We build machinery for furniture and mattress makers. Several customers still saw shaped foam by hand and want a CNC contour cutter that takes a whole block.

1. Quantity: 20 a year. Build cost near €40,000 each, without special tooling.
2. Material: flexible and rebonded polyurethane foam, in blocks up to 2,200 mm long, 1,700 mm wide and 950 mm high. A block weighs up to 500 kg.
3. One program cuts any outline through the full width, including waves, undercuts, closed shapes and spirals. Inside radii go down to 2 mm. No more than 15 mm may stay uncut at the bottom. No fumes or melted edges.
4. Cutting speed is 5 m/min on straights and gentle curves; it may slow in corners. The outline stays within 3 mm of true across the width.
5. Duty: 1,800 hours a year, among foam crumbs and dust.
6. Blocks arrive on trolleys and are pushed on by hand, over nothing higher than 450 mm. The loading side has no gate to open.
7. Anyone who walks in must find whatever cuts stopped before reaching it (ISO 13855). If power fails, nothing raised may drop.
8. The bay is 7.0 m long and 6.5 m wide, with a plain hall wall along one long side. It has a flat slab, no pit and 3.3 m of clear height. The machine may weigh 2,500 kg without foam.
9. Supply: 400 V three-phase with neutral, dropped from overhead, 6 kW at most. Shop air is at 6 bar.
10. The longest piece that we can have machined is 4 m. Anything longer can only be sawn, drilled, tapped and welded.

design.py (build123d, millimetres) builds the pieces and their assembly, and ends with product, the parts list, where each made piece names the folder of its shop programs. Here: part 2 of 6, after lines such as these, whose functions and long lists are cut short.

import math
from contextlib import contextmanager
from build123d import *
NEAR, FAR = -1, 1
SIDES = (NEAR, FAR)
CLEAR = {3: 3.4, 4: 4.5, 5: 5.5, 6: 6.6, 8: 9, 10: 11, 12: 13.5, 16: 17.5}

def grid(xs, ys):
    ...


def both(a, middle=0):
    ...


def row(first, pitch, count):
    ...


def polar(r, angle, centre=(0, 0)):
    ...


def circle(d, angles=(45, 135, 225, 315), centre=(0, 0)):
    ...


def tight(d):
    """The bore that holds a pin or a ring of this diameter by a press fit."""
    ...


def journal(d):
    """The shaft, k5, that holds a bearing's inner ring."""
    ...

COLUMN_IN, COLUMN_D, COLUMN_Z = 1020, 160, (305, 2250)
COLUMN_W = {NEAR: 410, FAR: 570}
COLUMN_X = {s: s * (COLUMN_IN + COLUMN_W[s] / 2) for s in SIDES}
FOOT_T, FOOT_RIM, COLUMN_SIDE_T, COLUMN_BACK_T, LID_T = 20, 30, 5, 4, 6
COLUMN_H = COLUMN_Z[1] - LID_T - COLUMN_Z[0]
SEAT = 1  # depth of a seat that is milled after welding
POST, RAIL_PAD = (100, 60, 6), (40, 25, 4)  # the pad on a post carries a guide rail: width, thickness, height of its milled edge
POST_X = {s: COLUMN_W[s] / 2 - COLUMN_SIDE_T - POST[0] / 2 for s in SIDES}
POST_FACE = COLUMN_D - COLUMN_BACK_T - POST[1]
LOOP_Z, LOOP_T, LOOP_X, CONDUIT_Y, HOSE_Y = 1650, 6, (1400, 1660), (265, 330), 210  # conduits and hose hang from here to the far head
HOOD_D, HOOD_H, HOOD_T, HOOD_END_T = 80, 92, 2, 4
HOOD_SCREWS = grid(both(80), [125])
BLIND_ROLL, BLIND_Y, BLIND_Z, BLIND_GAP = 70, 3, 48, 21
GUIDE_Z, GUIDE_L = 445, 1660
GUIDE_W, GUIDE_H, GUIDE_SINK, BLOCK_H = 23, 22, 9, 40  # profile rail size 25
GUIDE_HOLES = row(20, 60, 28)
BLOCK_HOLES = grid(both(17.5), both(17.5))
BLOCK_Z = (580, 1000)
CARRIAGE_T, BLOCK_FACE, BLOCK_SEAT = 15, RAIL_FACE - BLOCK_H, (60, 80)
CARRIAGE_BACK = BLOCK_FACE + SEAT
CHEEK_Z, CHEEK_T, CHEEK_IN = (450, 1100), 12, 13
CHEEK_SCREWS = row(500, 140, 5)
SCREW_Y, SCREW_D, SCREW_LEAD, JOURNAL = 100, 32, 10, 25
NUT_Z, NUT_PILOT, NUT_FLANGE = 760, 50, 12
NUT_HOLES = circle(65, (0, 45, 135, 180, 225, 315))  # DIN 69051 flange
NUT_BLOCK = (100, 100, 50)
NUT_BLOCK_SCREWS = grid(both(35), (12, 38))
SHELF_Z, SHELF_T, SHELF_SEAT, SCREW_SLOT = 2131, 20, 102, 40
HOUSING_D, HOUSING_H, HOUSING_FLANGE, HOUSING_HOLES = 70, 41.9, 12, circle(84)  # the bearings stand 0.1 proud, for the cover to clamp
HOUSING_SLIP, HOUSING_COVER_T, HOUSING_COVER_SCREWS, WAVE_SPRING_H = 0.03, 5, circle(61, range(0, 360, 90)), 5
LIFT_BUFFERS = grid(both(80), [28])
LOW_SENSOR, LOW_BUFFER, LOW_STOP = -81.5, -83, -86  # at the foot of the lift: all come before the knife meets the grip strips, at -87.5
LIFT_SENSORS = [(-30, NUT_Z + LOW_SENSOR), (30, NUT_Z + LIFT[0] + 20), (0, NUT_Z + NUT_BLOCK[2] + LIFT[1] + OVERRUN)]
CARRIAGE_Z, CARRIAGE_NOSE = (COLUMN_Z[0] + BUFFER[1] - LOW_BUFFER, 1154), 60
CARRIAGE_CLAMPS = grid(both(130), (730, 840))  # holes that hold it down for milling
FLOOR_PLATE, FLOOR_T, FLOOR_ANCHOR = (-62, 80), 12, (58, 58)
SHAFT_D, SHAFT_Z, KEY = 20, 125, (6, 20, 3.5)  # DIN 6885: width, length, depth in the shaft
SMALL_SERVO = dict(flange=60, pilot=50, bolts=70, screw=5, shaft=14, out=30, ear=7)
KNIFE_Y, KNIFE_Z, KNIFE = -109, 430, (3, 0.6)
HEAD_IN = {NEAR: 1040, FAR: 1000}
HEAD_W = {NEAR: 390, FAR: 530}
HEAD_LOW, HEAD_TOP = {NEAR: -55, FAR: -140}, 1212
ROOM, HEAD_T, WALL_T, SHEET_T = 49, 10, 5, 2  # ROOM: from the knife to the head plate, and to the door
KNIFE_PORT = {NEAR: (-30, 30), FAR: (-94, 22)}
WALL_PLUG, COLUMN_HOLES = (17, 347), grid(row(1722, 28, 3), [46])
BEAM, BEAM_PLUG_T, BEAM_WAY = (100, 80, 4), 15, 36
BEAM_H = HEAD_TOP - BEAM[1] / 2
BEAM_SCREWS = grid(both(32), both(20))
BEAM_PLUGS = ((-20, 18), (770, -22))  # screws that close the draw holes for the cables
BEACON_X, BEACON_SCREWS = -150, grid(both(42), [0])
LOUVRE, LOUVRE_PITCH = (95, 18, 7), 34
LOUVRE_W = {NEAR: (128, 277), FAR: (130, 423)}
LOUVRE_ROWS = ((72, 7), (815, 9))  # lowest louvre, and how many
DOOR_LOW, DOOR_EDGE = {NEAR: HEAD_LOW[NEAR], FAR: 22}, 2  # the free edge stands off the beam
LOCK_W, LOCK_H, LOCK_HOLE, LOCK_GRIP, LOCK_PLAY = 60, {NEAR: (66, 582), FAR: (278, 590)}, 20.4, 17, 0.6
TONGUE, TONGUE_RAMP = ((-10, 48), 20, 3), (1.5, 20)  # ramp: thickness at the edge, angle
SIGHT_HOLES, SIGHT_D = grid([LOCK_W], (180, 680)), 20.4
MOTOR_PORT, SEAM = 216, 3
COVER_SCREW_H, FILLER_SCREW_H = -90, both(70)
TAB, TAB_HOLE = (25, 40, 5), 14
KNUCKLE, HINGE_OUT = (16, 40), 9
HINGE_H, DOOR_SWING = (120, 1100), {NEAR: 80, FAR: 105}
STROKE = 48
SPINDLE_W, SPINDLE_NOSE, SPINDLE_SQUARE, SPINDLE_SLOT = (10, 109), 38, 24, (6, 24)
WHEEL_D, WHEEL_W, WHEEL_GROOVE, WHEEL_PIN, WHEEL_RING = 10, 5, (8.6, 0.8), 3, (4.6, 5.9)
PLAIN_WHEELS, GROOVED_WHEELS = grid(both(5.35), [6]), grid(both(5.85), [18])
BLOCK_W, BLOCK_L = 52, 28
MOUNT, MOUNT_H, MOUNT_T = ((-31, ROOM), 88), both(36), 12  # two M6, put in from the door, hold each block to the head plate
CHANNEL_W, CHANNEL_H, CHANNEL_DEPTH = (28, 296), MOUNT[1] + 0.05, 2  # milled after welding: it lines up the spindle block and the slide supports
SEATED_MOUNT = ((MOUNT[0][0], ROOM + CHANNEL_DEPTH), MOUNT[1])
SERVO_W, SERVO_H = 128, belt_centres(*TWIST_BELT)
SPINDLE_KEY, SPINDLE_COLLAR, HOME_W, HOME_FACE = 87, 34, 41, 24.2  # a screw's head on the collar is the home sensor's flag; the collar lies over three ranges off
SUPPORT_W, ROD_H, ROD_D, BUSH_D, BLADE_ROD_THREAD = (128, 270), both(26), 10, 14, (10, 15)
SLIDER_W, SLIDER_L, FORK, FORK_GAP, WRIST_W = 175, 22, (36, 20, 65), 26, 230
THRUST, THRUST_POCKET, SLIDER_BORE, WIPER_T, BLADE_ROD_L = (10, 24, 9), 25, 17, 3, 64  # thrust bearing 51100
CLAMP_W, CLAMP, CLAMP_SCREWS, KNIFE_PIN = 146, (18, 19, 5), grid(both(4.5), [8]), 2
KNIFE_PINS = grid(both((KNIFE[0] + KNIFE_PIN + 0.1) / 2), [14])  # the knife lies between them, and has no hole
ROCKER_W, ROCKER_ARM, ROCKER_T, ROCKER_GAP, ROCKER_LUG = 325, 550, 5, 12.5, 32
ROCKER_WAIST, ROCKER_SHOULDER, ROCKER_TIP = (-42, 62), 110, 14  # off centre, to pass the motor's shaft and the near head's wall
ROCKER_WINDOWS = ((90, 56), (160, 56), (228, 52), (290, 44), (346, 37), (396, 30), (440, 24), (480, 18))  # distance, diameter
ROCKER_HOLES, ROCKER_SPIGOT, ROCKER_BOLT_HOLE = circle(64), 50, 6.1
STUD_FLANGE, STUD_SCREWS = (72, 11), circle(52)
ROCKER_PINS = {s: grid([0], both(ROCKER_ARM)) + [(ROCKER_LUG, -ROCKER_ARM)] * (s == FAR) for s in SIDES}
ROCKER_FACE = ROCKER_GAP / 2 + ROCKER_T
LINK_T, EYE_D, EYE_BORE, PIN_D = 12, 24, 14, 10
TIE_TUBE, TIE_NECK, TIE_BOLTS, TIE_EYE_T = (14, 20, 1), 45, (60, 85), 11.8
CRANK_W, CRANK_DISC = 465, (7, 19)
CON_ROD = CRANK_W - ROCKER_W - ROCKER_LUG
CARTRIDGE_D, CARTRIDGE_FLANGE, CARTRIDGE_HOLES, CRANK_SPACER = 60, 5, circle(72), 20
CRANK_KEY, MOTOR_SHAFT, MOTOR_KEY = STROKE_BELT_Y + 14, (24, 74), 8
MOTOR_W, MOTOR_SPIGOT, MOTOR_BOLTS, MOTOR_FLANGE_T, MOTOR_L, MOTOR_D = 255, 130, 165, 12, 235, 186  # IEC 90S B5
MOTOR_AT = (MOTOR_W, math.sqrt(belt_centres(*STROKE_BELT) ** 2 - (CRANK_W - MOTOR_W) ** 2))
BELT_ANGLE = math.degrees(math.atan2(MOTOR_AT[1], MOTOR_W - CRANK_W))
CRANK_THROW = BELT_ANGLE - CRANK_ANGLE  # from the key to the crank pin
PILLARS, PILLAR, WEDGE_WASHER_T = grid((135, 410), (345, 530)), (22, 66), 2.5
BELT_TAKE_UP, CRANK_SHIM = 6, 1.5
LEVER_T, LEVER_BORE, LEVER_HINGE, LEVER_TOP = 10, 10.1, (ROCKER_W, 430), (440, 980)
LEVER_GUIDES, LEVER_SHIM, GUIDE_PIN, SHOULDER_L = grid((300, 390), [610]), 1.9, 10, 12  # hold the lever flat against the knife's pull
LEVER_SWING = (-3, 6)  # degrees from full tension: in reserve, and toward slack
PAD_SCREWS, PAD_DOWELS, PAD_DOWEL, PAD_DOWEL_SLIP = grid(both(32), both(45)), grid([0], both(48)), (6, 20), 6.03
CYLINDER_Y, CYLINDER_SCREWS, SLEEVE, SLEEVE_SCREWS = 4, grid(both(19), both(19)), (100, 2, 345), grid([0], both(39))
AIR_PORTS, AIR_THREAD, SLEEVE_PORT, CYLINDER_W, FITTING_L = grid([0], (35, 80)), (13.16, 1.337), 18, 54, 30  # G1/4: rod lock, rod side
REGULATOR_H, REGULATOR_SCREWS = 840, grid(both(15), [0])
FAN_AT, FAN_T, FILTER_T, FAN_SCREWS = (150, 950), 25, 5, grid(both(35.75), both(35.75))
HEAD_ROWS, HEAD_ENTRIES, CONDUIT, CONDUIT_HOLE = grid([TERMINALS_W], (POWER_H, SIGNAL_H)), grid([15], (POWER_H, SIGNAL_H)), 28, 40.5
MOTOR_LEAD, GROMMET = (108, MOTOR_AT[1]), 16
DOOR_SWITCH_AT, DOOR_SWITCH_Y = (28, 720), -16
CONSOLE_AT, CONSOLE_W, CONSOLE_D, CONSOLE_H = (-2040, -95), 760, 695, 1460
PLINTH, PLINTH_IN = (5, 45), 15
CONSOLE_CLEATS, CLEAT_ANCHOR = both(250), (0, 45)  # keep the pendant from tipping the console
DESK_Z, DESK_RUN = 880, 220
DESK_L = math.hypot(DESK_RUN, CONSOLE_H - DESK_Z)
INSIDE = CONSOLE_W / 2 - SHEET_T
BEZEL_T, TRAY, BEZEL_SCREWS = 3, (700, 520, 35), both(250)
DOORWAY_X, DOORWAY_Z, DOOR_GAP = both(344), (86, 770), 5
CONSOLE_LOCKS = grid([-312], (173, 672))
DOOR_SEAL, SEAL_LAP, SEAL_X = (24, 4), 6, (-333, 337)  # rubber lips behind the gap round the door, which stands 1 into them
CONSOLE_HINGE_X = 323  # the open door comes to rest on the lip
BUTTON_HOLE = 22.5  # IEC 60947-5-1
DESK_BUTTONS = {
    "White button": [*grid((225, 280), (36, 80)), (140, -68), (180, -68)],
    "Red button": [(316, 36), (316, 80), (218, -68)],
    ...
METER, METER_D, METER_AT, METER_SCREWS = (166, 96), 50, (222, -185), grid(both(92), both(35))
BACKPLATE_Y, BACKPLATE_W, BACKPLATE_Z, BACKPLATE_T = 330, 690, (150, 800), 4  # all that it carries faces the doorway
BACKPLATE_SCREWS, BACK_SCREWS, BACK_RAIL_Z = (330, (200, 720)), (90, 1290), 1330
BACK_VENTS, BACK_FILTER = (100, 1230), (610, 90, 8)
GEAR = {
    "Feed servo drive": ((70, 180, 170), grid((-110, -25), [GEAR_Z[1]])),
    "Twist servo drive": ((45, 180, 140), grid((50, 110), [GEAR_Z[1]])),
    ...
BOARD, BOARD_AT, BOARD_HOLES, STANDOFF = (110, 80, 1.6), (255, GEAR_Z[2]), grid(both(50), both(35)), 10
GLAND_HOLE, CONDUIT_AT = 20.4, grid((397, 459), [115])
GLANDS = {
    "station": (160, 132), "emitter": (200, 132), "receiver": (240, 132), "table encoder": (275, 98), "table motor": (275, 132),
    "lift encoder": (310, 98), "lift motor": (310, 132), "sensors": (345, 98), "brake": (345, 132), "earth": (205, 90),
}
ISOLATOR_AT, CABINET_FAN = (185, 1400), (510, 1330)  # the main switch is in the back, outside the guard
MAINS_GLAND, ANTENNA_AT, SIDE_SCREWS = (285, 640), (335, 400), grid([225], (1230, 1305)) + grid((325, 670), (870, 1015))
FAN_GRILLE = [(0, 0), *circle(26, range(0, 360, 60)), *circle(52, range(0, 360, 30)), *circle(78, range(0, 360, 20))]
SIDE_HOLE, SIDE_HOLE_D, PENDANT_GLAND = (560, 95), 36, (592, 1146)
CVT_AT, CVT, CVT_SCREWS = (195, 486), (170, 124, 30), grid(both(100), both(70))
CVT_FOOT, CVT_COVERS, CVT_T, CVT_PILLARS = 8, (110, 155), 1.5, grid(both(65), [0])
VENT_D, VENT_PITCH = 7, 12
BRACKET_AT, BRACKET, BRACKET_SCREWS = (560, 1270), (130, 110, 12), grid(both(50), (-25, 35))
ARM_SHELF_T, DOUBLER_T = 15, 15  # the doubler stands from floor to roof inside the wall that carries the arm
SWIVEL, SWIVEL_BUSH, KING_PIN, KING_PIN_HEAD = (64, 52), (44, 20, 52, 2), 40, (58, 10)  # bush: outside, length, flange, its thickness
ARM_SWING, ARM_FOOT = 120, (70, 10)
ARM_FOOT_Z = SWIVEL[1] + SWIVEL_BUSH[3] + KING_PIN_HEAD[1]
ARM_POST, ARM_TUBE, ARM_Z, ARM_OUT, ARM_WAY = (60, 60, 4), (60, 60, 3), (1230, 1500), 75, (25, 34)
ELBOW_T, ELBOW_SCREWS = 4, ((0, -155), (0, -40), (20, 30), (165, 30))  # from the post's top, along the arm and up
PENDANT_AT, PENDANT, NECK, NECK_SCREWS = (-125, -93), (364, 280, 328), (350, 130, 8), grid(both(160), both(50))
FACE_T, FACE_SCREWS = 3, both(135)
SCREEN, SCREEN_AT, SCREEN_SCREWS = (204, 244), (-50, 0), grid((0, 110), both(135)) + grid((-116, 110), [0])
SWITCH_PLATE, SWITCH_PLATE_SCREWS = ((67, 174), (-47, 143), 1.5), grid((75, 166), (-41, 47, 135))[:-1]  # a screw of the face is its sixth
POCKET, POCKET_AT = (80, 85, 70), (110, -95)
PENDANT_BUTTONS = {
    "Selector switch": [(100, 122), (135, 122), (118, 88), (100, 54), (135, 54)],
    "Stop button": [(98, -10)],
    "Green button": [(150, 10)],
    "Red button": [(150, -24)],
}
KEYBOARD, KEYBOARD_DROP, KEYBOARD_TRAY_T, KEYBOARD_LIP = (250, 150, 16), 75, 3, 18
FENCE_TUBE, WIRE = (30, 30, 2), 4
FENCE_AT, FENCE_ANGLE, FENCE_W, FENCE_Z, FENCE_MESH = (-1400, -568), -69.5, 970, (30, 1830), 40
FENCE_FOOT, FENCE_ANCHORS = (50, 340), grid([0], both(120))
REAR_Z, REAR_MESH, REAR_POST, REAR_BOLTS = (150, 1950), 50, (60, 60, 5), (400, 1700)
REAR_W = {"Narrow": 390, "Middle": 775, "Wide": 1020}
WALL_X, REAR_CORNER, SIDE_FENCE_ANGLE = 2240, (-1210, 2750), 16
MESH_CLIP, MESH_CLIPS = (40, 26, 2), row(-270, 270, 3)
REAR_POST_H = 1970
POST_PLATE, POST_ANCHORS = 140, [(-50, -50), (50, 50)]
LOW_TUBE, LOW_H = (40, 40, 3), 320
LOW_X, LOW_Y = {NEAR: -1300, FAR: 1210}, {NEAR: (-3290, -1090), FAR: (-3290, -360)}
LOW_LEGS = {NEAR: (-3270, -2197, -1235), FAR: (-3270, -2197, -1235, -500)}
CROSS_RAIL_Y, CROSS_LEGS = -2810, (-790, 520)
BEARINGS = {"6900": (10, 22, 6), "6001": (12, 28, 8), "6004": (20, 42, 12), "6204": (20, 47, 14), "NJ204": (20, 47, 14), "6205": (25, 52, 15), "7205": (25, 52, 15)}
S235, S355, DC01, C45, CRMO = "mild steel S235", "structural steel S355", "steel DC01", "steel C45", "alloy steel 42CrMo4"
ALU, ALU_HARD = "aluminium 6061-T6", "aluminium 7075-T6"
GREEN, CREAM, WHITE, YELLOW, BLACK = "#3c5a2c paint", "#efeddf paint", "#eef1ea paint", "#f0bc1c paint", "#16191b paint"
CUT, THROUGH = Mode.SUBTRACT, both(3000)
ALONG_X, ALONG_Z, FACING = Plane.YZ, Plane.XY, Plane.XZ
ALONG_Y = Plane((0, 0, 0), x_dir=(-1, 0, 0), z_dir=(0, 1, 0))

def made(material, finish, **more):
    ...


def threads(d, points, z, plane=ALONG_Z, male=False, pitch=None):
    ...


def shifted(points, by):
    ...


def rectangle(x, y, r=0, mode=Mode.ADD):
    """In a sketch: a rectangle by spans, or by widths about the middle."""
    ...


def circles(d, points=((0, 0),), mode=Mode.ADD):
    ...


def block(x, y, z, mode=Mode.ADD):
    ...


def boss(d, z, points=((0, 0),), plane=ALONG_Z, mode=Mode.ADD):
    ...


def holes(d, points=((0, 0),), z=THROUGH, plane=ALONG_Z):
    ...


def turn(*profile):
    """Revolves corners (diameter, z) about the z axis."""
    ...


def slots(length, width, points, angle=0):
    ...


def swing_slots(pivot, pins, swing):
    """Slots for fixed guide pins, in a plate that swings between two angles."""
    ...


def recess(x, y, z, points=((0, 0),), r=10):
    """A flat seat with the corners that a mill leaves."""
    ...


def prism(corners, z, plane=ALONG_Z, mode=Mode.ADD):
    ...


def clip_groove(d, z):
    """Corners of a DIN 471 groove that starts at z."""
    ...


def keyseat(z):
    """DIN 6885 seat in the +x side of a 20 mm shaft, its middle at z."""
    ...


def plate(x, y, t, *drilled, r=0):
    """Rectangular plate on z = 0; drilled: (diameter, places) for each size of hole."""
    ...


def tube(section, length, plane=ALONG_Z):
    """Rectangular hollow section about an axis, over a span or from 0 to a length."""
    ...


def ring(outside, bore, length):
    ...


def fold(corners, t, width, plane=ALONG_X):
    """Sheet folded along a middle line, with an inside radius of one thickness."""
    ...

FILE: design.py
@made(S235, CREAM)
def make_rail_pad():
    """Both pads of a column are milled in one setting after welding; the rail is pushed against the edge that stays."""
    w, t, edge = RAIL_PAD
    with BuildPart() as part:
        block(w, (0, GUIDE_L), (0, t))
        block((-GUIDE_W / 2, w), THROUGH, (t - edge, t), CUT)
        holes(6, grid([0], GUIDE_HOLES), (t - edge - 16, t))
    return part.part


@made(S235, CREAM)
def make_column_side():
    return plate((0, COLUMN_H), (0, COLUMN_D), COLUMN_SIDE_T, (6, shifted(COLUMN_HOLES, (-COLUMN_Z[0], 0))))


@made(S235, CREAM)
def make_near_column_back():
    return plate((0, COLUMN_H), COLUMN_W[NEAR] - 2 * COLUMN_SIDE_T, COLUMN_BACK_T)


@made(S235, CREAM)
def make_far_column_back():
    return plate((0, COLUMN_H), COLUMN_W[FAR] - 2 * COLUMN_SIDE_T, COLUMN_BACK_T, (12, [(z - COLUMN_Z[0], x) for x, z in LIFT_SENSORS]))


@made(S235, CREAM)
def make_conduit_bracket():
    return plate((LOOP_X[0] - 35, LOOP_X[1] + 35), (COLUMN_D, CONDUIT_Y[1] + 35), LOOP_T, (CONDUIT_HOLE, grid(LOOP_X, CONDUIT_Y)), (GLAND_HOLE, grid(LOOP_X, [HOSE_Y])), r=5)


def screw_shelf(s):
    with BuildPart() as part:
        with BuildSketch():
            rectangle(2 * POST_X[s] - POST[0], (-55, POST_FACE + POST[1] - SCREW_Y))
            circles(SCREW_SLOT, mode=CUT)
            rectangle(SCREW_SLOT, (-SCREW_Y, 0), mode=CUT)  # the screw comes in from the front
        extrude(amount=SHELF_T)
        holes(SHELF_SEAT, z=(SHELF_T - SEAT, SHELF_T))
        holes(8, HOUSING_HOLES)
    return part.part


@made(S235, CREAM)
def make_near_screw_shelf():
    return screw_shelf(NEAR)


@made(S235, CREAM)
def make_far_screw_shelf():
    return screw_shelf(FAR)


def column_lid(s):
    with BuildPart() as part:
        with BuildSketch():
            rectangle(COLUMN_W[s], (0, COLUMN_D))
            circles(104, [(0, SCREW_Y)], CUT)  # lets the bearing housing in
            rectangle(SCREW_SLOT, (0, SCREW_Y), mode=CUT)
            rectangle(COLUMN_W[s] - 2 * CHEEK_IN, (0, 2 * BLIND_Y + 2), mode=CUT)  # the blind passes here
        extrude(amount=LID_T)
        holes(8, LIFT_BUFFERS)
        holes(5, HOOD_SCREWS)
    return part.part


@made(S235, CREAM)
def make_near_column_lid():
    return column_lid(NEAR)


@made(S235, CREAM)
def make_far_column_lid():
    return column_lid(FAR)


def hood(s):
    low, back, top = HOOD_T / 2, HOOD_D - HOOD_T / 2, HOOD_H - HOOD_T / 2
    with BuildPart() as part:
        fold([(COLUMN_D, low), (back, low), (back, top), (0, top)], HOOD_T, COLUMN_W[s])
        holes(CLEAR[5], HOOD_SCREWS)
    return part.part


@made(DC01, BLACK)
def make_near_hood():
    return hood(NEAR)


@made(DC01, BLACK)
def make_far_hood():
    return hood(FAR)


@made(S235, CREAM)
def make_hood_end():
    return plate((0, HOOD_D), (0, HOOD_H), HOOD_END_T, (CLEAR[5], [(BLIND_Y + BLIND_ROLL / 2, BLIND_Z)]), r=2)


@made(C45, "blackened steel")
def make_screw_bearing_housing():
    """Above, a cover clamps the thrust pair in it; below, the steady bearing floats in it on a wave washer."""
    d, seat, top, flange = HOUSING_D, BEARINGS["7205"][1] + HOUSING_SLIP, HOUSING_H, HOUSING_FLANGE
    with BuildPart() as part:
        turn((44, 0), (99, 0), (100, 0.5), (100, flange), (d, flange), (d, top - 0.5), (d - 1, top), (seat + 1.6, top), (seat, top - 0.8), (seat, flange), (44, flange))
        holes(CLEAR[8], HOUSING_HOLES)
        holes(4, HOUSING_COVER_SCREWS, (top - 11, top))
    return part.part


@made(S235, "zinc steel")
def make_bearing_cover():
    with BuildPart() as part:
        with BuildSketch():
            RectangleRounded(66, 66, 16, rotation=45)
        extrude(amount=HOUSING_COVER_T)
        holes(45)
        holes(CLEAR[4], HOUSING_COVER_SCREWS)
    return part.part


@made(ALU_HARD, "aluminium")
def make_nut_block():
    w, d, h = NUT_BLOCK
    face = SCREW_Y - BLOCK_FACE
    with BuildPart() as part:
        block(w, (-face, d - face), (0, h))
        holes(NUT_PILOT + 1)
        holes(8, NUT_HOLES, (0, 24))
        holes(8, NUT_BLOCK_SCREWS, (face - 22, face), FACING)
    return part.part


def carriage_seats(s):
    """Size and places of the seats for the guide blocks, and for the nut block."""
    return (BLOCK_SEAT, grid(both(POST_X[s]), BLOCK_Z)), ((NUT_BLOCK[0] + 12, NUT_BLOCK[2] + 12), [(0, NUT_Z + NUT_BLOCK[2] / 2)])


def carriage_plate(s):
    with BuildPart() as part:
        with BuildSketch():
            rectangle(COLUMN_W[s] - 2 * CHEEK_IN + CHEEK_T, CARRIAGE_Z, 5)
            rectangle(CARRIAGE_NOSE, (COLUMN_Z[0] - LOW_STOP, CARRIAGE_Z[0]))  # lands on the column's foot
            for z in ((CARRIAGE_Z[0] + 70, NUT_Z - 60), (NUT_Z + 110, CARRIAGE_Z[1] - 70)):
                rectangle(2 * POST_X[s] - 110, z, 25, CUT)
        extrude(amount=CARRIAGE_T)
        for size, places in carriage_seats(s):
            recess(*size, (0, SEAT), places)
        holes(CLEAR[6], [p for at in grid(both(POST_X[s]), BLOCK_Z) for p in shifted(BLOCK_HOLES, at)])
        holes(CLEAR[8], shifted(NUT_BLOCK_SCREWS, (0, NUT_Z)) + CARRIAGE_CLAMPS)
    return part.part


@made(S235, CREAM)
def make_near_carriage_plate():
    return carriage_plate(NEAR)


@made(S235, CREAM)
def make_far_carriage_plate():
    return carriage_plate(FAR)


@made(S235, CREAM)
def make_carriage_cheek():
    with BuildPart() as part:
        block((0, CARRIAGE_BACK - CARRIAGE_T - KNIFE_Y - ROOM - HEAD_T), CHEEK_Z, (0, CHEEK_T))
        holes(6, grid(CHEEK_SCREWS, [CHEEK_T / 2]), (0, 15), ALONG_X)
    return part.part


# ======== Housings and beam


def handed(s, points):
    return [(s * w, h) for w, h in points]


def cheek_screws(s):
    return grid([abs(COLUMN_X[s]) + x - HEAD_IN[s] for x in both(COLUMN_W[s] / 2 - CHEEK_IN)], [z - KNIFE_Z for z in CHEEK_SCREWS])


def gear_screws(name):
    return grid([0], both(GEAR[name][0][1] / 2 + 8))


BLOCK_SCREWS = grid([BLOCK_W + BLOCK_L / 2], MOUNT_H)
SERVO_SCREWS = shifted(grid([0], MOUNT_H), (SERVO_W - MOUNT_T / 2, SERVO_H))
SUPPORT_SCREWS = grid([w + MOUNT_T / 2 for w in SUPPORT_W], MOUNT_H)
HOME_LEAD, HOME_LEAD_HOLE = (88, 200), 20  # the home sensor's lead comes back in here


def head_plate(s):
    cheeks = [w for w, h in cheek_screws(s)]
    with BuildPart() as part:
        with BuildSketch():
            rectangle((0, s * HEAD_W[s]), (HEAD_LOW[s], HEAD_TOP))
            rectangle((s * (min(cheeks) - 12), s * (max(cheeks) + 12)), [z - KNIFE_Z for z in CHEEK_Z])
        extrude(amount=HEAD_T)
        recess([s * w for w in CHANNEL_W], CHANNEL_H, (HEAD_T - CHANNEL_DEPTH, HEAD_T))
        holes(CLEAR[6], handed(s, cheek_screws(s)))
        holes(6, handed(s, BLOCK_SCREWS + SERVO_SCREWS + SUPPORT_SCREWS))
        holes(12, handed(s, [(HOME_W, 0)]))
        holes(HOME_LEAD_HOLE, handed(s, [HOME_LEAD]))
        holes(76, handed(s, [FAN_AT]))
        holes(4, handed(s, shifted(FAN_SCREWS, FAN_AT) + [p for at in HEAD_ROWS for p in shifted(gear_screws("Terminal row"), at)]))
        if s == FAR:
            holes(CARTRIDGE_D + 0.4, [(CRANK_W, 0)])
            holes(5, shifted(CARTRIDGE_HOLES, (CRANK_W, 0)))
            holes(CLEAR[8], PILLARS)
            holes(8, [LEVER_HINGE, *LEVER_GUIDES])
        else:
            for d, places in ((8, PAD_SCREWS), (tight(PAD_DOWEL[0]), PAD_DOWELS)):
                holes(d, handed(s, shifted(places, (ROCKER_W, ROCKER_ARM))))
    return part.part


@made(S235, CREAM)
def make_near_head_plate():
    return head_plate(NEAR)


@made(S235, CREAM)
def make_far_head_plate():
    return head_plate(FAR)


def inner_wall(s):
    with BuildPart() as part:
        with BuildSketch():
            rectangle(2 * ROOM, (HEAD_LOW[s], HEAD_TOP))
            rectangle(70, KNIFE_PORT[s], 5, CUT)
            rectangle((-2 * ROOM, 14), both(15, 2 * ROCKER_ARM), 5, CUT)  # the tie is laid in from the front
        extrude(amount=WALL_T)
        holes(CLEAR[8], shifted(BEAM_SCREWS, (0, BEAM_H)))
        holes(BEAM_WAY, [(0, BEAM_H)])
        if s == FAR:
            holes(8, [WALL_PLUG])
    return part.part


@made(S235, CREAM)
def make_near_inner_wall():
    return inner_wall(NEAR)


@made(S235, CREAM)
def make_far_inner_wall():
    return inner_wall(FAR)


@made(S235, CREAM)
def make_near_outer_wall():
    return plate(2 * ROOM, (HEAD_LOW[NEAR], HEAD_TOP), WALL_T)


@made(S235, CREAM)
def make_far_outer_wall():
    cylinder = (CYLINDER_Y, LEVER_TOP[1])
    return plate(2 * ROOM, (HEAD_LOW[FAR], HEAD_TOP), WALL_T, (35.5, [cylinder]), (CLEAR[6], shifted(CYLINDER_SCREWS, cylinder)),
                 (CLEAR[5], shifted(SLEEVE_SCREWS, cylinder) + shifted(REGULATOR_SCREWS, (0, REGULATOR_H))), (CONDUIT_HOLE, HEAD_ENTRIES))


@made(S235, CREAM)
def make_near_end_wall():
    return plate(HEAD_W[NEAR] - 2 * WALL_T, 2 * ROOM, WALL_T)


@made(S235, CREAM)
def make_far_end_wall():
    return plate(HEAD_W[FAR] - 2 * WALL_T, 2 * ROOM, WALL_T)


@made(S235, CREAM)
def make_tab():
    """Welded to a wall by its edge: takes a cover's screw, or a lock's tongue."""
    return plate((0, TAB[0]), *TAB[1:], (5, [(TAB_HOLE, 0)]))


@made(S235, CREAM, threads=threads(12, [(DOOR_SWITCH_AT[0], 0)], (0, 12), pitch=1))
def make_switch_tab():
    return plate((WALL_T, DOOR_SWITCH_AT[0] + 18), 36, 12, (12, [(DOOR_SWITCH_AT[0], 0)]))


@made(S235, CREAM)
def make_hinge_lug():
    with BuildPart() as part:
        with BuildSketch():
            circles(KNUCKLE[0] - 1)
            rectangle((-HINGE_OUT, 0), KNUCKLE[0] - 1)
        extrude(amount=8)
        holes(5)
    return part.part


@made(S235, CREAM)
def make_hinge_knuckle():
    d, length = KNUCKLE[0], KNUCKLE[1] - 0.8
    with BuildPart() as part:
        turn((6.2, 0), (d - 1, 0), (d, 0.5), (d, length - 0.5), (d - 1, length), (6.2, length))
    return part.part


def louvre():
    length, width, height = LOUVRE
    with BuildPart() as part:
        prism([(-width / 2, 0), (width / 2, 0), (-width / 2, height)], length, ALONG_X)
        prism([(-length / 2, 0), (length / 2, 0), (length / 2 - height, height), (height - length / 2, height)], width, FACING, Mode.INTERSECT)
    return part.part


def head_door(s):
    places = handed(s, grid(LOUVRE_W[s], [h for first, count in LOUVRE_ROWS for h in row(first, LOUVRE_PITCH, count)]))
    form = louvre()
    with BuildPart() as part:
        with BuildSketch():
            rectangle((s * DOOR_EDGE, s * HEAD_W[s]), (DOOR_LOW[s], HEAD_TOP))
            for h in HINGE_H:
                rectangle((s * DOOR_EDGE, s * (HEAD_W[s] + HINGE_OUT + 3)), (h, h + KNUCKLE[1]))
            circles(LOCK_HOLE, grid([s * LOCK_W], LOCK_H[s]), CUT)
            if s == FAR:
                circles(SIGHT_D, SIGHT_HOLES, CUT)
                circles(MOTOR_PORT, [MOTOR_AT], CUT)
                rectangle((0, MOTOR_W), both(MOTOR_PORT / 2, MOTOR_AT[1]), mode=CUT)  # swings clear of the motor
        extrude(amount=SHEET_T)
        with Locations(*[(x, y, SHEET_T) for x, y in places]):
            add(form)
        with Locations(*places):
            add(form, mode=CUT)
    return part.part


@made(DC01, CREAM)
def make_near_door():
    return head_door(NEAR)


@made(DC01, CREAM)
def make_far_door():
    return head_door(FAR)


FILLER_SCREWS = shifted(grid([WALL_T + TAB_HOLE], FILLER_SCREW_H), (0, MOTOR_AT[1]))
COVER_SCREWS = grid((WALL_T + TAB_HOLE, HEAD_W[FAR] - WALL_T - TAB_HOLE), [COVER_SCREW_H])


@made(DC01, CREAM)
def make_motor_filler():
    with BuildPart() as part:
        with BuildSketch():
            rectangle((0, MOTOR_W - 45), both(MOTOR_PORT / 2 - SEAM, MOTOR_AT[1]))
            circles(MOTOR_PORT, [MOTOR_AT], CUT)
        extrude(amount=SHEET_T)
        holes(CLEAR[5], FILLER_SCREWS)
        holes(GROMMET, [MOTOR_LEAD])
    return part.part


@made(DC01, CREAM)
def make_crank_cover():
    return plate((0, HEAD_W[FAR]), (HEAD_LOW[FAR], DOOR_LOW[FAR] - SEAM), SHEET_T, (CLEAR[5], COVER_SCREWS), r=2)


@made(S235, "zinc steel")
def make_lock_tongue():
    """Its ramps draw the door onto the seal."""
    (length, w, t), (edge, angle) = TONGUE, TONGUE_RAMP
    with BuildPart() as part:
        with BuildSketch():
            rectangle(length, w, 6)
            rectangle(8.2, 7.2, mode=CUT)
        extrude(amount=t)
        for s in SIDES:
            prism([(s * w / 2, edge), polar(w / 2, 90 + s * (90 - angle), (s * w / 2, edge)), (s * w / 2, 2 * t)], THROUGH, ALONG_X, CUT)
    return part.part


@made(S235, CREAM)
def make_beam():
    with BuildPart() as part:
        add(tube(BEAM, (-HEAD_IN[NEAR], HEAD_IN[FAR]), ALONG_X))
        holes(4, shifted(BEACON_SCREWS, (BEACON_X, 0)), (0, BEAM[1]))
        holes(16, [(BEACON_X, 0)], (0, BEAM[1]))
        holes(8, BEAM_PLUGS, (0, BEAM[0]), FACING)
    return part.part


@made(S235, CREAM)
def make_beam_end():
    w, h, wall = BEAM
    return plate(w - 2 * wall, h - 2 * wall, BEAM_PLUG_T, (8, BEAM_SCREWS), (BEAM_WAY, [(0, 0)]), r=3)


# ======== Knife drive
# Blocks stand on the head plate with their +x face.


def mounting_holes(length, d=CLEAR[6]):
    holes(d, grid(MOUNT_H, [length / 2]), plane=ALONG_X)


@made(ALU, "aluminium")
def make_spindle_block():
    _, seat, width = BEARINGS["6004"]
    with BuildPart() as part:
        block(*SEATED_MOUNT, (0, BLOCK_L))
        holes(seat - 6)
        holes(tight(seat), z=(BLOCK_L - 2 * width, BLOCK_L))
        chamfer(part.edges().filter_by(GeomType.CIRCLE).sort_by(Axis.Z)[-1], 0.5)
        mounting_holes(BLOCK_L)
    return part.part


@made(C45, "bright steel")
def make_guide_spindle():
    d, length = journal(SHAFT_D), SPINDLE_W[1] - SPINDLE_W[0]
    clip = BLOCK_W + BLOCK_L - SPINDLE_W[0]
    shoulder, (slot, depth) = clip - 2 * BEARINGS["6004"][2], SPINDLE_SLOT
    with BuildPart() as part:
        turn((8, 0), (SPINDLE_COLLAR, 0), (SPINDLE_COLLAR, SPINDLE_NOSE), (26, SPINDLE_NOSE), (26, shoulder), (d, shoulder),
             *clip_groove(d, clip), (d, length - 0.5), (d - 1, length), (8, length))
        with BuildSketch():
            circles(40)
            rectangle(SPINDLE_SQUARE, SPINDLE_SQUARE, 2, CUT)
            rectangle(SPINDLE_SQUARE + 2, slot)
            rectangle(slot, SPINDLE_SQUARE + 2)
        extrude(amount=depth, mode=CUT)
        holes(tight(WHEEL_PIN), PLAIN_WHEELS, plane=ALONG_X)
        holes(tight(WHEEL_PIN), GROOVED_WHEELS, plane=FACING)
        holes(6, [(0, HOME_W - SPINDLE_W[0])], plane=ALONG_X)
        keyseat(SPINDLE_KEY)
    return part.part


@made(ALU, "aluminium")
def make_servo_bracket():
    with BuildPart() as part:
        block(*MOUNT, (0, MOUNT_T))
        holes(SMALL_SERVO["pilot"] + 0.4)
        holes(5, circle(SMALL_SERVO["bolts"]))
        mounting_holes(MOUNT_T, 8)  # wide, to tension the belt
    return part.part


@made(ALU, "aluminium")
def make_slide_support():
    with BuildPart() as part:
        block(*SEATED_MOUNT, (0, MOUNT_T))
        holes(30)
        holes(tight(ROD_D), grid([0], ROD_H))
        mounting_holes(MOUNT_T)
    return part.part


@made(ALU_HARD, "aluminium")
def make_slider():
    _, seat, width = BEARINGS["6900"]
    half, ear = FORK[0] / 2, ROD_H[1] + 11
    with BuildPart() as part:
        prism([(half, -12), (half, 12), (8, ear), (-8, ear), (-half, 12), (-half, -12), (-8, -ear), (8, -ear)], (0, SLIDER_L))
        block(*FORK[:2], (SLIDER_L, FORK[2]))
        block(FORK_GAP, FORK[1], (SLIDER_L, FORK[2]), CUT)
        holes(SLIDER_BORE)
        holes(tight(seat), z=(0, width))
        holes(THRUST_POCKET, z=(SLIDER_L - THRUST[2], SLIDER_L))  # the thrust bearing's washer centres itself on the balls
        holes(BUSH_D, grid([0], ROD_H))
        holes(tight(PIN_D), [(0, WRIST_W - SLIDER_W)], plane=ALONG_X)
    return part.part


@made(CRMO, "blackened steel", threads=threads(BLADE_ROD_THREAD[0], [(0, 0)], (BLADE_ROD_L - BLADE_ROD_THREAD[1], BLADE_ROD_L), male=True))
def make_blade_rod():
    d, shoulder, end = BLADE_ROD_THREAD[0], SLIDER_W - CLAMP_W, BLADE_ROD_L
    with BuildPart() as part:
        turn((0, 0), (18, 0), (18, 25), (13, 25), (13, shoulder), (d, shoulder), (d, end - 1), (d - 2, end), (0, end))
        block((-10, KNIFE[1] / 2), 20, (0, CLAMP[1] + 1), CUT)  # the knife lies on this flat
        holes(4, CLAMP_SCREWS, plane=ALONG_X)
        holes(tight(KNIFE_PIN), KNIFE_PINS, plane=ALONG_X)
    return part.part


@made("tool steel O1", "blackened steel")
def make_blade_clamp():
    """Two M4 of class 12.9 squeeze the knife with 8.8 kN: it holds 2600 N, twice the highest pull."""
    return plate(CLAMP[0], (0, CLAMP[1]), CLAMP[2], (CLEAR[4], CLAMP_SCREWS), (KNIFE_PIN + 0.2, KNIFE_PINS))


def link(length):
    with BuildPart() as part:
        with BuildSketch() as outline:
            circles(EYE_D, [(0, 0), (length, 0)])
            rectangle((0, length), 14)
            fillet([v for v in outline.vertices() if abs(abs(v.Y) - 7) < 0.01], 8)
        extrude(amount=LINK_T)
        holes(tight(EYE_BORE), [(0, 0), (length, 0)])
    return part.part


@made(ALU_HARD, "aluminium")
def make_push_rod():
    return link(ROCKER_W - WRIST_W)


@made(ALU_HARD, "aluminium")
def make_connecting_rod():
    return link(CON_ROD)

def rocker_plate(s):
    """An arm of two plates gives 1.4 under the knife's tension."""
    pins, tip = ROCKER_PINS[s], ROCKER_TIP
    left, right = [[(end * tip, -ROCKER_ARM), (waist, -ROCKER_SHOULDER), (waist, ROCKER_SHOULDER), (end * tip, ROCKER_ARM)] for end, waist in zip(SIDES, ROCKER_WAIST)]
    with BuildPart() as part:
        with BuildSketch():
            Polygon(*right, *reversed(left), align=None)
            circles(2 * tip, pins)
            for w, h in pins[2:]:
                rectangle((0, w), both(tip, h))
            for h, d in ROCKER_WINDOWS:
                middle = sum(ROCKER_WAIST) / 2 * min(1, (ROCKER_ARM - h) / (ROCKER_ARM - ROCKER_SHOULDER))
                circles(d, grid([middle], both(h)), CUT)
        extrude(amount=ROCKER_T)
        holes(ROCKER_SPIGOT + 0.3)
        holes(CLEAR[5], ROCKER_HOLES)
        holes(ROCKER_BOLT_HOLE, pins)
    return part.part


@made(ALU_HARD, "aluminium")
def make_near_rocker_plate():
    return rocker_plate(NEAR)


@made(ALU_HARD, "aluminium")
def make_far_rocker_plate():
    return rocker_plate(FAR)


@made(C45, "bright steel")
def make_rocker_hub():
    _, seat, width = BEARINGS["6004"]
    half, d, floor = ROCKER_GAP / 2, ROCKER_SPIGOT, ROCKER_FACE - 2 * width
    with BuildPart() as part:
        turn((seat - 6, floor - 4), (d - 1, floor - 4), (d, floor - 3.5), (d, -half), (78, -half), (78, half), (d, half), (d, ROCKER_FACE - 0.5),
             (d - 1, ROCKER_FACE), (seat + 1, ROCKER_FACE), (tight(seat), ROCKER_FACE - 0.5), (tight(seat), floor), (seat - 6, floor))
        holes(5, ROCKER_HOLES)
    return part.part


@made(C45, "blackened steel")
def make_rocker_stud():
    """In one piece with its flange. The pivot's load swings by 2.5 kN: a range of 20 MPa at the cone's root, and 40 at the bearing's shoulder."""
    d, clip, (flange, t), spigot = journal(SHAFT_D), ROOM - LEVER_T + ROCKER_FACE, STUD_FLANGE, SHAFT_D - 0.04
    shoulder = clip - 2 * BEARINGS["6004"][2]
    with BuildPart() as part:
        turn((0, -8), (spigot - 1, -8), (spigot, -7.5), (spigot, 0), (flange, 0), (flange, t), (37, t), (26, shoulder), (d, shoulder),
             *clip_groove(d, clip), (d, clip + 3.3), (d - 1, clip + 3.8), (0, clip + 3.8))
        holes(CLEAR[8], STUD_SCREWS)
    return part.part


@made(S355, "blackened steel")
def make_stud_pad():
    return plate(90, 120, LEVER_T, (SHAFT_D, [(0, 0)]), (8, STUD_SCREWS), (CLEAR[8], PAD_SCREWS), (PAD_DOWEL_SLIP, PAD_DOWELS), r=6)


@made(S355, "blackened steel")
def make_tension_lever():
    (w0, h0), (w1, h1), ((inner, h), (outer, _)) = LEVER_HINGE, LEVER_TOP, LEVER_GUIDES
    with BuildPart() as part:
        with BuildSketch() as outline:
            Polygon((w0 - 18, h0 - 20), (w0 + 18, h0 - 20), (w0 + 47, ROCKER_ARM), (outer + 42, h - 20), (w1 + 18, h1 - 30), (w1 + 18, h1 + 36), (w1 - 18, h1 + 36),
                    (inner - 32, h + 18), (inner - 32, h - 20), (w0 - 40, ROCKER_ARM - 20), align=None)
            fillet(outline.vertices(), 8)
        extrude(amount=LEVER_T)
        holes(LEVER_BORE, [LEVER_HINGE])
        holes(SHAFT_D, [(ROCKER_W, ROCKER_ARM)])
        holes(8, shifted(STUD_SCREWS, (ROCKER_W, ROCKER_ARM)))
        swing_slots(LEVER_HINGE, LEVER_GUIDES, LEVER_SWING)
    return part.part


@made(S355, "blackened steel")
def make_lever_lug():
    with BuildPart() as part:
        add(plate((-20, ROOM - LEVER_T - CYLINDER_Y), 56, LEVER_T))
        slots(34, CLEAR[12], [(0, 0)], 90)  # the lug rises and falls on the piston rod as the lever swings
    return part.part


@made("aluminium 6063-T6", WHITE)
def make_tie_tube():
    length = HEAD_IN[NEAR] + HEAD_IN[FAR] + 2 * ROCKER_W
    with BuildPart() as part:
        add(tube(TIE_TUBE, (TIE_NECK, length - TIE_NECK), ALONG_X))
        holes(4.1, grid([*TIE_BOLTS, *[length - x for x in TIE_BOLTS]], [0]), plane=FACING)
    return part.part


@made(ALU_HARD, "aluminium")
def make_tie_eye():
    with BuildPart() as part:
        with BuildSketch() as outline:
            circles(EYE_D)
            rectangle((0, TIE_BOLTS[1] + 15), TIE_TUBE[1] - 2 * TIE_TUBE[2] - 1.2, 2)
            fillet([v for v in outline.vertices() if 0 < v.X < EYE_D / 2], 10)
        extrude(amount=TIE_EYE_T)
        holes(tight(EYE_BORE))
        holes(4.1, grid(TIE_BOLTS, [0]))
    return part.part


@made(CRMO, "bright steel")
def make_crankshaft():
    """z runs from the knife's plane toward the head plate; the key lies on +x."""
    d, (front, back) = journal(SHAFT_D), CRANK_DISC
    end = ROOM + 2 * BEARINGS["6204"][2] + CRANK_SPACER
    with BuildPart() as part:
        turn((0, front), (87, front), (88, front + 0.5), (88, back), (d, back), *clip_groove(d, end), (d, end + 3.5), (d - 1, end + 4), (0, end + 4))
        holes(tight(PIN_D), [polar(STROKE / 2, CRANK_THROW)])
        holes(22, circle(57, both(50, CRANK_THROW)))  # balance the pin and the rod's eye
        keyseat(CRANK_KEY)
    return part.part


@made(C45, "blackened steel")
def make_crank_cartridge():
    _, seat, width = BEARINGS["6204"]
    d, floor, back = CARTRIDGE_D, 2 * width + CRANK_SPACER, HEAD_T + CARTRIDGE_FLANGE
    with BuildPart() as part:
        turn((seat + 1.6, 0), (d - 1, 0), (d, 0.5), (d, HEAD_T), (84, HEAD_T), (84, back), (d, back), (d, floor + 3), (d - 2, floor + 4),
             (40, floor + 4), (40, floor), (tight(seat), floor), (tight(seat), 0.8))
        holes(CLEAR[5], CARTRIDGE_HOLES)
    return part.part


@made(C45, "bright steel")
def make_crank_spacer():
    return ring(BEARINGS["6204"][1] - 0.4, 40, CRANK_SPACER)


@made("free-cutting steel 11SMnPb30", "bright steel")
def make_motor_pillar():
    d, length = PILLAR
    with BuildPart() as part:
        boss(d, (0, length))
        chamfer(part.edges().filter_by(GeomType.CIRCLE), 0.5)
        holes(8, z=(0, 19))
        holes(8, z=(length - 19, length))
    return part.part


@made(S235, BLACK)
def make_motor_plate():
    (w0, h0), (w1, h1) = PILLARS[0], PILLARS[-1]
    with BuildPart() as part:
        add(plate((w0 - 18, w1 + 18), (h0 - 18, h1 + 18), HEAD_T, (MOTOR_SPIGOT + 0.4, [MOTOR_AT]), (10, circle(MOTOR_BOLTS, centre=MOTOR_AT)), r=12))
        slots(CLEAR[8] + BELT_TAKE_UP, CLEAR[8], PILLARS, BELT_ANGLE)
    return part.part


@made(S235, CREAM)
def make_cylinder_sleeve():
    d, wall, length = SLEEVE
    with BuildPart() as part:
        boss(d, (WALL_T, WALL_T + length))
        holes(d - 2 * wall)
        holes(SLEEVE_PORT, AIR_PORTS, (0, d), FACING)
    return part.part


@made(S235, CREAM)
def make_sleeve_flange():
    with BuildPart() as part:
        with BuildSketch():
            circles(SLEEVE[0] + 4)
            rectangle(58, 58, 4, CUT)
        extrude(amount=WALL_T)
        holes(5, SLEEVE_SCREWS)
    return part.part


@made(DC01, CREAM)
def make_sleeve_cap():
    return ring(SLEEVE[0], 0, SHEET_T)


# ======== Console


@made(S235, WHITE)
def make_plinth_front():
    return plate(both(CONSOLE_W / 2 - PLINTH_IN - PLINTH[0]), (0, PLINTH[1]), PLINTH[0])


@made(S235, WHITE)
def make_plinth_side():
    return plate((PLINTH_IN, CONSOLE_D - PLINTH_IN), (0, PLINTH[1]), PLINTH[0])


@made(S235, WHITE)
def make_console_cleat():
    return plate(60, (0, 70), FLOOR_T, (CLEAR[12], [CLEAT_ANCHOR]))


@made(S235, WHITE)
def make_console_floor():
    return plate(2 * INSIDE, (SHEET_T, CONSOLE_D), 3)


def console_side(*drilled):
    with BuildPart() as part:
        prism([(0, PLINTH[1]), (CONSOLE_D, PLINTH[1]), (CONSOLE_D, CONSOLE_H), (DESK_RUN, CONSOLE_H), (0, DESK_Z)], (0, SHEET_T))
        for d, points in drilled:
            holes(d, points)
    return part.part


@made(DC01, WHITE)
def make_console_left_side():
    return console_side((CLEAR[8], shifted(BRACKET_SCREWS, BRACKET_AT) + shifted(CVT_SCREWS, CVT_AT)), (GLAND_HOLE, [PENDANT_GLAND]),
                        (SIDE_HOLE_D, [SIDE_HOLE, CVT_AT]), (CLEAR[4], SIDE_SCREWS))


@made(S235, WHITE)
def make_wall_doubler():
    return plate(both(BRACKET[0] / 2, BRACKET_AT[0]), (PLINTH[1] + 3, CONSOLE_H - SHEET_T), DOUBLER_T,
                 (CLEAR[8], shifted(BRACKET_SCREWS, BRACKET_AT)), (34, [PENDANT_GLAND]), (SIDE_HOLE_D + 8, [SIDE_HOLE]))


@made(DC01, WHITE)
def make_console_right_side():
    return console_side((GLAND_HOLE, GLANDS.values()), (CONDUIT_HOLE, CONDUIT_AT), (8, shifted(FAN_GRILLE, CABINET_FAN)), (CLEAR[4], shifted(FAN_SCREWS, CABINET_FAN)))


@made(DC01, WHITE)
def make_console_front():
    with BuildPart() as part:
        with BuildSketch():
            rectangle(2 * INSIDE, (PLINTH[1], DESK_Z))
            rectangle(DOORWAY_X, DOORWAY_Z, 3, CUT)
        extrude(amount=SHEET_T)
    return part.part


@made(DC01, WHITE)
def make_console_roof():
    return plate(2 * INSIDE, (DESK_RUN, CONSOLE_D), SHEET_T, (GLAND_HOLE, [MAINS_GLAND, ANTENNA_AT]))


@made(DC01, WHITE)
def make_console_back_rail():
    return plate(2 * INSIDE, (BACK_RAIL_Z, CONSOLE_H - SHEET_T), SHEET_T, (BUTTON_HOLE, [ISOLATOR_AT]))


@made(DC01, WHITE)
def make_console_back():
    with BuildPart() as part:
        with BuildSketch():
            rectangle(CONSOLE_W, (PLINTH[1], BACK_RAIL_Z + 10), 2)
            with Locations(*grid(row(-240, 120, 5), [z for middle in BACK_VENTS for z in row(middle - 32, 16, 5)])):
                SlotOverall(100, 8, mode=CUT)  # the cooling air leaves here
        extrude(amount=SHEET_T)
        holes(CLEAR[5], grid(both(INSIDE - TAB_HOLE), BACK_SCREWS))
    return part.part


@made(DC01, WHITE)
def make_console_door():
    return plate(both(DOORWAY_X[1] - DOOR_GAP), (DOORWAY_Z[0] + DOOR_GAP, DOORWAY_Z[1] - DOOR_GAP), SHEET_T, (LOCK_HOLE, CONSOLE_LOCKS), r=2)


@made(S235, WHITE)
def make_door_stop():
    return plate((0, INSIDE - DOORWAY_X[1] + 20), *TAB[1:])


@made("rubber EPDM", "black rubber")
def make_side_seal():
    return plate((0, DOOR_SEAL[0]), DOORWAY_Z[1] - DOORWAY_Z[0] + 2 * (DOOR_SEAL[0] - DOOR_GAP - SEAL_LAP), DOOR_SEAL[1])


@made("rubber EPDM", "black rubber")
def make_end_seal():
    """Reaches from the side seal to the hinge."""
    return plate((SEAL_X[0], CONSOLE_HINGE_X - KNUCKLE[0] / 2 - 1), DOOR_SEAL[0], DOOR_SEAL[1])


@made(S235, WHITE)
def make_backplate_lug():
    reach = INSIDE - BACKPLATE_SCREWS[0]
    return plate((0, reach + 12), *TAB[1:], (5, [(reach, 0)]))


@made(S235, BLACK)
def make_desk_bezel():
    with BuildPart() as part:
        with BuildSketch():
            rectangle(CONSOLE_W + 10, DESK_L + 6, 8)
            rectangle(TRAY[0] - 12, TRAY[1] - 12, 10, CUT)
        extrude(amount=BEZEL_T)
        holes(CLEAR[5], grid(both(INSIDE - TAB_HOLE), BEZEL_SCREWS))
    return part.part


@made(DC01, BLACK)
def make_desk_panel():
    (w, h, depth), t = TRAY, SHEET_T
    with BuildPart() as part:
        for size, other, plane in ((h, w, ALONG_X), (w, h, ALONG_Y)):
            edge = size / 2 - t / 2
            fold([(-edge, depth), (-edge, t / 2), (edge, t / 2), (edge, depth)], t, other - 6 * t, plane)
        holes(BUTTON_HOLE, [p for places in DESK_BUTTONS.values() for p in places])
        with Locations(METER_AT):
            block(METER[0] + 0.6, METER[1] + 0.6, (0, t), CUT)
        holes(CLEAR[4], shifted(METER_SCREWS, METER_AT))
    return part.part


@made(S235, "zinc steel")
def make_backplate():
    gear = [p for name, (size, places) in GEAR.items() for at in places for p in shifted(gear_screws(name), at)]
    return plate(BACKPLATE_W, BACKPLATE_Z, BACKPLATE_T, (4, gear), (3, shifted(BOARD_HOLES, BOARD_AT)), (CLEAR[5], grid(both(BACKPLATE_SCREWS[0]), BACKPLATE_SCREWS[1])), r=3)


@made("FR4", "green plastic")
def make_interface_board():
    return plate(*BOARD, (3.2, BOARD_HOLES))


def transformer_cover(height, vent_rows):
    """Slotted lid on z = 0 with three vented skirts; open toward the console on +y."""
    (w, d, _), t = CVT, CVT_T
    def vents(count):
        return [(VENT_PITCH * (i - (count - 1) / 2), height - 18 - VENT_PITCH * (k + i % 2 / 2)) for i in range(count) for k in range(vent_rows)]
    with BuildPart() as part:
        fold([(t / 2 - w / 2, height), (t / 2 - w / 2, t / 2), (w / 2 - t / 2, t / 2), (w / 2 - t / 2, height)], t, (3 * t - d / 2, d / 2), ALONG_Y)
        fold([(t / 2 - d / 2, height), (t / 2 - d / 2, t / 2), (0, t / 2)], t, w - 6 * t)
        holes(VENT_D, vents(8), plane=ALONG_X)
        holes(VENT_D, vents(10), plane=FACING)
        holes(CLEAR[5], CVT_PILLARS)
        slots(30, 4, grid(row(-4 * VENT_PITCH, VENT_PITCH, 9), both(26)), 90)
    return part.part


@made(DC01, WHITE)
def make_upper_vent_cover():
    return transformer_cover(CVT_COVERS[0], 4)


@made(DC01, WHITE)
def make_lower_vent_cover():
    return transformer_cover(CVT_COVERS[1], 7)


ARM_ROOT = (-CONSOLE_W / 2 - ARM_OUT, BRACKET_AT[0])
ARM_L = math.dist(ARM_ROOT, PENDANT_AT)
ARM_ANGLE = math.degrees(math.atan2(PENDANT_AT[1] - ARM_ROOT[1], PENDANT_AT[0] - ARM_ROOT[0]))


@made(S235, BLACK)
def make_arm_bracket():
    return plate(*BRACKET, (8, BRACKET_SCREWS), r=5)


@made(S235, BLACK)
def make_arm_shelf():
    return plate((-50, ARM_OUT - BRACKET[2]), 100, ARM_SHELF_T, (SWIVEL_BUSH[2] + 4, [(0, 0)]), r=3)


@made(S235, BLACK)
def make_swivel_housing():
    (d, h), seat = SWIVEL, SWIVEL_BUSH[0]
    with BuildPart() as part:
        turn((seat + 1.6, 0), (d, 0), (d, h - 1), (d - 2, h), (seat + 1.6, h), (tight(seat), h - 0.8), (tight(seat), 0.8))
    return part.part


@made(S355, BLACK)
def make_king_pin():
    d, bore, (head, head_t), top = KING_PIN - 0.08, ARM_WAY[0], KING_PIN_HEAD, ARM_FOOT_Z
    with BuildPart() as part:
        turn((bore + 3, -9), (d - 2, -9), (d, -8), *clip_groove(d, -4.1), (d, top - head_t), (head, top - head_t), (head, top), (bore + 3, top), (bore, top - 1.5), (bore, -7.5))
    return part.part


@made(S235, BLACK)
def make_arm_foot():
    """Its horns meet the bracket at the ends of the swing."""
    (w, t), horn, lean = ARM_FOOT, 20, (180 - ARM_SWING) / 2
    reach = (ARM_OUT - BRACKET[2] - horn / 2) / math.cos(math.radians(lean))
    with BuildPart() as part:
        with BuildSketch():
            rectangle(w, w, 6)
            SlotCenterToCenter(2 * reach, horn, rotation=-lean - ARM_ANGLE)
        extrude(amount=t)
        holes(ARM_WAY[1])
    return part.part


@made(S235, BLACK)
def make_arm_post():
    top = ARM_Z[1] - ARM_Z[0]
    with BuildPart() as part:
        add(tube(ARM_POST, (ARM_FOOT_Z + ARM_FOOT[1], top)))
        holes(5, shifted(ELBOW_SCREWS[:2], (0, top)), plane=FACING)
    return part.part


@made(S235, BLACK)
def make_pendant_arm():
    # the pendant swings with the arm, and has no swivel of its own at this end
    with BuildPart() as part:
        add(tube(ARM_TUBE, (-40, ARM_L + 40), ALONG_X))
        holes(ARM_WAY[0], [(0, 0), (ARM_L, 0)], (0, -ARM_TUBE[1]))
        holes(5, shifted(ELBOW_SCREWS[2:], (0, -ARM_TUBE[1] / 2)), plane=FACING)
    return part.part


@made(S235, BLACK)
def make_arm_gusset():
    with BuildPart() as part:
        prism([(0, -10), (0, -110), (20, -35), (90, 0), (10, 0)], (0, 6))
    return part.part


@made(S235, BLACK)
def make_elbow_cheek():
    with BuildPart() as part:
        with BuildSketch() as outline:
            Polygon((-45, -180), (45, -180), (45, -25), (190, -25), (190, 70), (-15, 70), (-45, 40), align=None)
            fillet(outline.vertices(), 12)
        extrude(amount=ELBOW_T)
        holes(CLEAR[5], ELBOW_SCREWS)
    return part.part


@made(S235, BLACK)
def make_pendant_neck():
    return plate(*NECK, (6, NECK_SCREWS), (ARM_WAY[1], [(0, 0)]), r=10)


@made(DC01, BLACK)
def make_pendant_case():
    """Its back lies on z = 0 and its top on +y."""
    (w, d, h), t = PENDANT, SHEET_T
    edge = h / 2 - t / 2
    with BuildPart() as part:
        fold([(-edge, d), (-edge, t / 2), (edge, t / 2), (edge, d)], t, w - 2 * t)
        holes(CLEAR[6], shifted(NECK_SCREWS, (0, d / 2)), (0, h), ALONG_Y)
        holes(ARM_WAY[1], [(0, d / 2)], (0, h), ALONG_Y)
        holes(CLEAR[4], gear_screws("Terminal row"), (0, t))
        holes(GROMMET, [(0, d - 30)], (-h, 0), ALONG_Y)  # for the keyboard's lead
    return part.part


@made(DC01, BLACK)
def make_pendant_side():
    return plate(*PENDANT[1:], SHEET_T, (8, shifted(FAN_GRILLE, (72, -20))), r=4)


@made(ALU, BLACK)
def make_pendant_face():
    with BuildPart() as part:
        with BuildSketch():
            rectangle(PENDANT[0], PENDANT[2], 4)
            for at, size in ((SCREEN_AT, SCREEN), (POCKET_AT, POCKET[:2])):
                with Locations(at):
                    RectangleRounded(*size, 3, mode=CUT)
        extrude(amount=FACE_T)
        holes(BUTTON_HOLE, [p for places in PENDANT_BUTTONS.values() for p in places])
        holes(CLEAR[5], shifted(SCREEN_SCREWS, SCREEN_AT) + grid(both(PENDANT[0] / 2 - SHEET_T - TAB_HOLE), FACE_SCREWS))
        holes(3, SWITCH_PLATE_SCREWS)
    return part.part


@made("aluminium 5052-H32", "#56666a paint")
def make_switch_plate():
    return plate(*SWITCH_PLATE, (BUTTON_HOLE, [p for places in PENDANT_BUTTONS.values() for p in places]), (CLEAR[3], SWITCH_PLATE_SCREWS),
                 (CLEAR[5], [(PENDANT[0] / 2 - SHEET_T - TAB_HOLE, FACE_SCREWS[1])]), r=3)


@made("PETG", "black plastic")
def make_mouse_pocket():
    w, h, depth = POCKET
    with BuildPart() as part:
        with BuildSketch():
            rectangle(w + 8, h + 8, 7)
        extrude(amount=depth + 3)
        with BuildSketch(Plane.XY.offset(3)):
            rectangle(w, h, 3)
        extrude(amount=depth, mode=CUT)
    return part.part


@made(DC01, BLACK)
def make_keyboard_tray():
    t, top, edge = KEYBOARD_TRAY_T, KEYBOARD_DROP - KEYBOARD_TRAY_T / 2, KEYBOARD[0] / 2 + 11
    with BuildPart() as part:
        fold([(-KEYBOARD[1] - 30, KEYBOARD_LIP), (-KEYBOARD[1] - 30, t / 2), (60, t / 2), (60, top), (120, top)], t, KEYBOARD[0] + 10)
        fold([(-edge, KEYBOARD_LIP), (-edge, t / 2), (edge, t / 2), (edge, KEYBOARD_LIP)], t, (-KEYBOARD[1] - 20, -20), ALONG_Y)
    return part.part


# ======== Guards


def fence_rail(width, clips=()):
    with BuildPart() as part:
        add(tube(FENCE_TUBE, both(width / 2 - FENCE_TUBE[0]), ALONG_X))
        holes(5, z=(0, -FENCE_TUBE[1]))  # vent
        if clips:
            holes(4, grid(clips, [0]), (0, FENCE_TUBE[0]), ALONG_Y)
    return part.part


@made(S235, YELLOW)
def make_fence_stile():
    return tube(FENCE_TUBE, (FLOOR_T, FENCE_Z[1]))


@made(S235, YELLOW)
def make_fence_rail():
    return fence_rail(FENCE_W)


@made(S235, YELLOW)
def make_fence_foot():
    return plate(*FENCE_FOOT, FLOOR_T, (CLEAR[12], FENCE_ANCHORS), r=3)


@made(S235, YELLOW)
def make_panel_stile():
    with BuildPart() as part:
        add(tube(FENCE_TUBE, REAR_Z))
        holes(CLEAR[5], grid([0], REAR_BOLTS), (-FENCE_TUBE[0], 0), ALONG_X)
        holes(10, grid([0], REAR_BOLTS), (0, FENCE_TUBE[0]), ALONG_X)  # let the screws' heads in
    return part.part


@made(S235, YELLOW)
def make_narrow_panel_rail():
    return fence_rail(REAR_W["Narrow"])


@made(S235, YELLOW)
def make_middle_panel_rail():
    return fence_rail(REAR_W["Middle"])


@made(S235, YELLOW)
def make_wide_panel_rail():
    return fence_rail(REAR_W["Wide"], MESH_CLIPS)


@made(S235, YELLOW)
def make_fence_post():
    with BuildPart() as part:
        add(tube(REAR_POST, (FLOOR_T, REAR_POST_H)))
        for plane in (ALONG_X, FACING):
            holes(5, grid([0], REAR_BOLTS), plane=plane)
    return part.part


CORNER_POST_WAYS = (90, 270 - SIDE_FENCE_ANGLE)


@made(S235, YELLOW)
def make_corner_post():
    """Round, so that two panels meet on it at the side fence's angle."""
    d, _, wall = REAR_POST
    with BuildPart() as part:
        boss(d, (FLOOR_T, REAR_POST_H))
        holes(d - 2 * wall)
        for angle in CORNER_POST_WAYS:
            holes(5, grid([0], REAR_BOLTS), (0, d), ALONG_X.rotated((0, 0, angle)))
    return part.part


@made(S235, YELLOW)
def make_post_plate():
    return plate(POST_PLATE, POST_PLATE, FLOOR_T, (CLEAR[12], POST_ANCHORS), r=5)


def low_rail(s):
    with BuildPart() as part:
        add(tube(LOW_TUBE, LOW_Y[s], ALONG_Y))
        holes(6, grid([0], [*LOW_LEGS[s], CROSS_RAIL_Y]), (0, -LOW_TUBE[1]))  # vent rail and legs
    return part.part


@made(S235, YELLOW)
def make_near_low_rail():
    return low_rail(NEAR)


@made(S235, YELLOW)
def make_far_low_rail():
    return low_rail(FAR)


@made(S235, YELLOW)
def make_low_cross_rail():
    with BuildPart() as part:
        add(tube(LOW_TUBE, [LOW_X[s] - s * LOW_TUBE[0] / 2 for s in SIDES], ALONG_X))
        holes(6, grid([*CROSS_LEGS, 0], [0]), (0, -LOW_TUBE[1]))  # vent rail and legs
    return part.part


@made(S235, YELLOW)
def make_low_rail_leg():
    return tube(LOW_TUBE, (FLOOR_T, LOW_H - LOW_TUBE[1]))
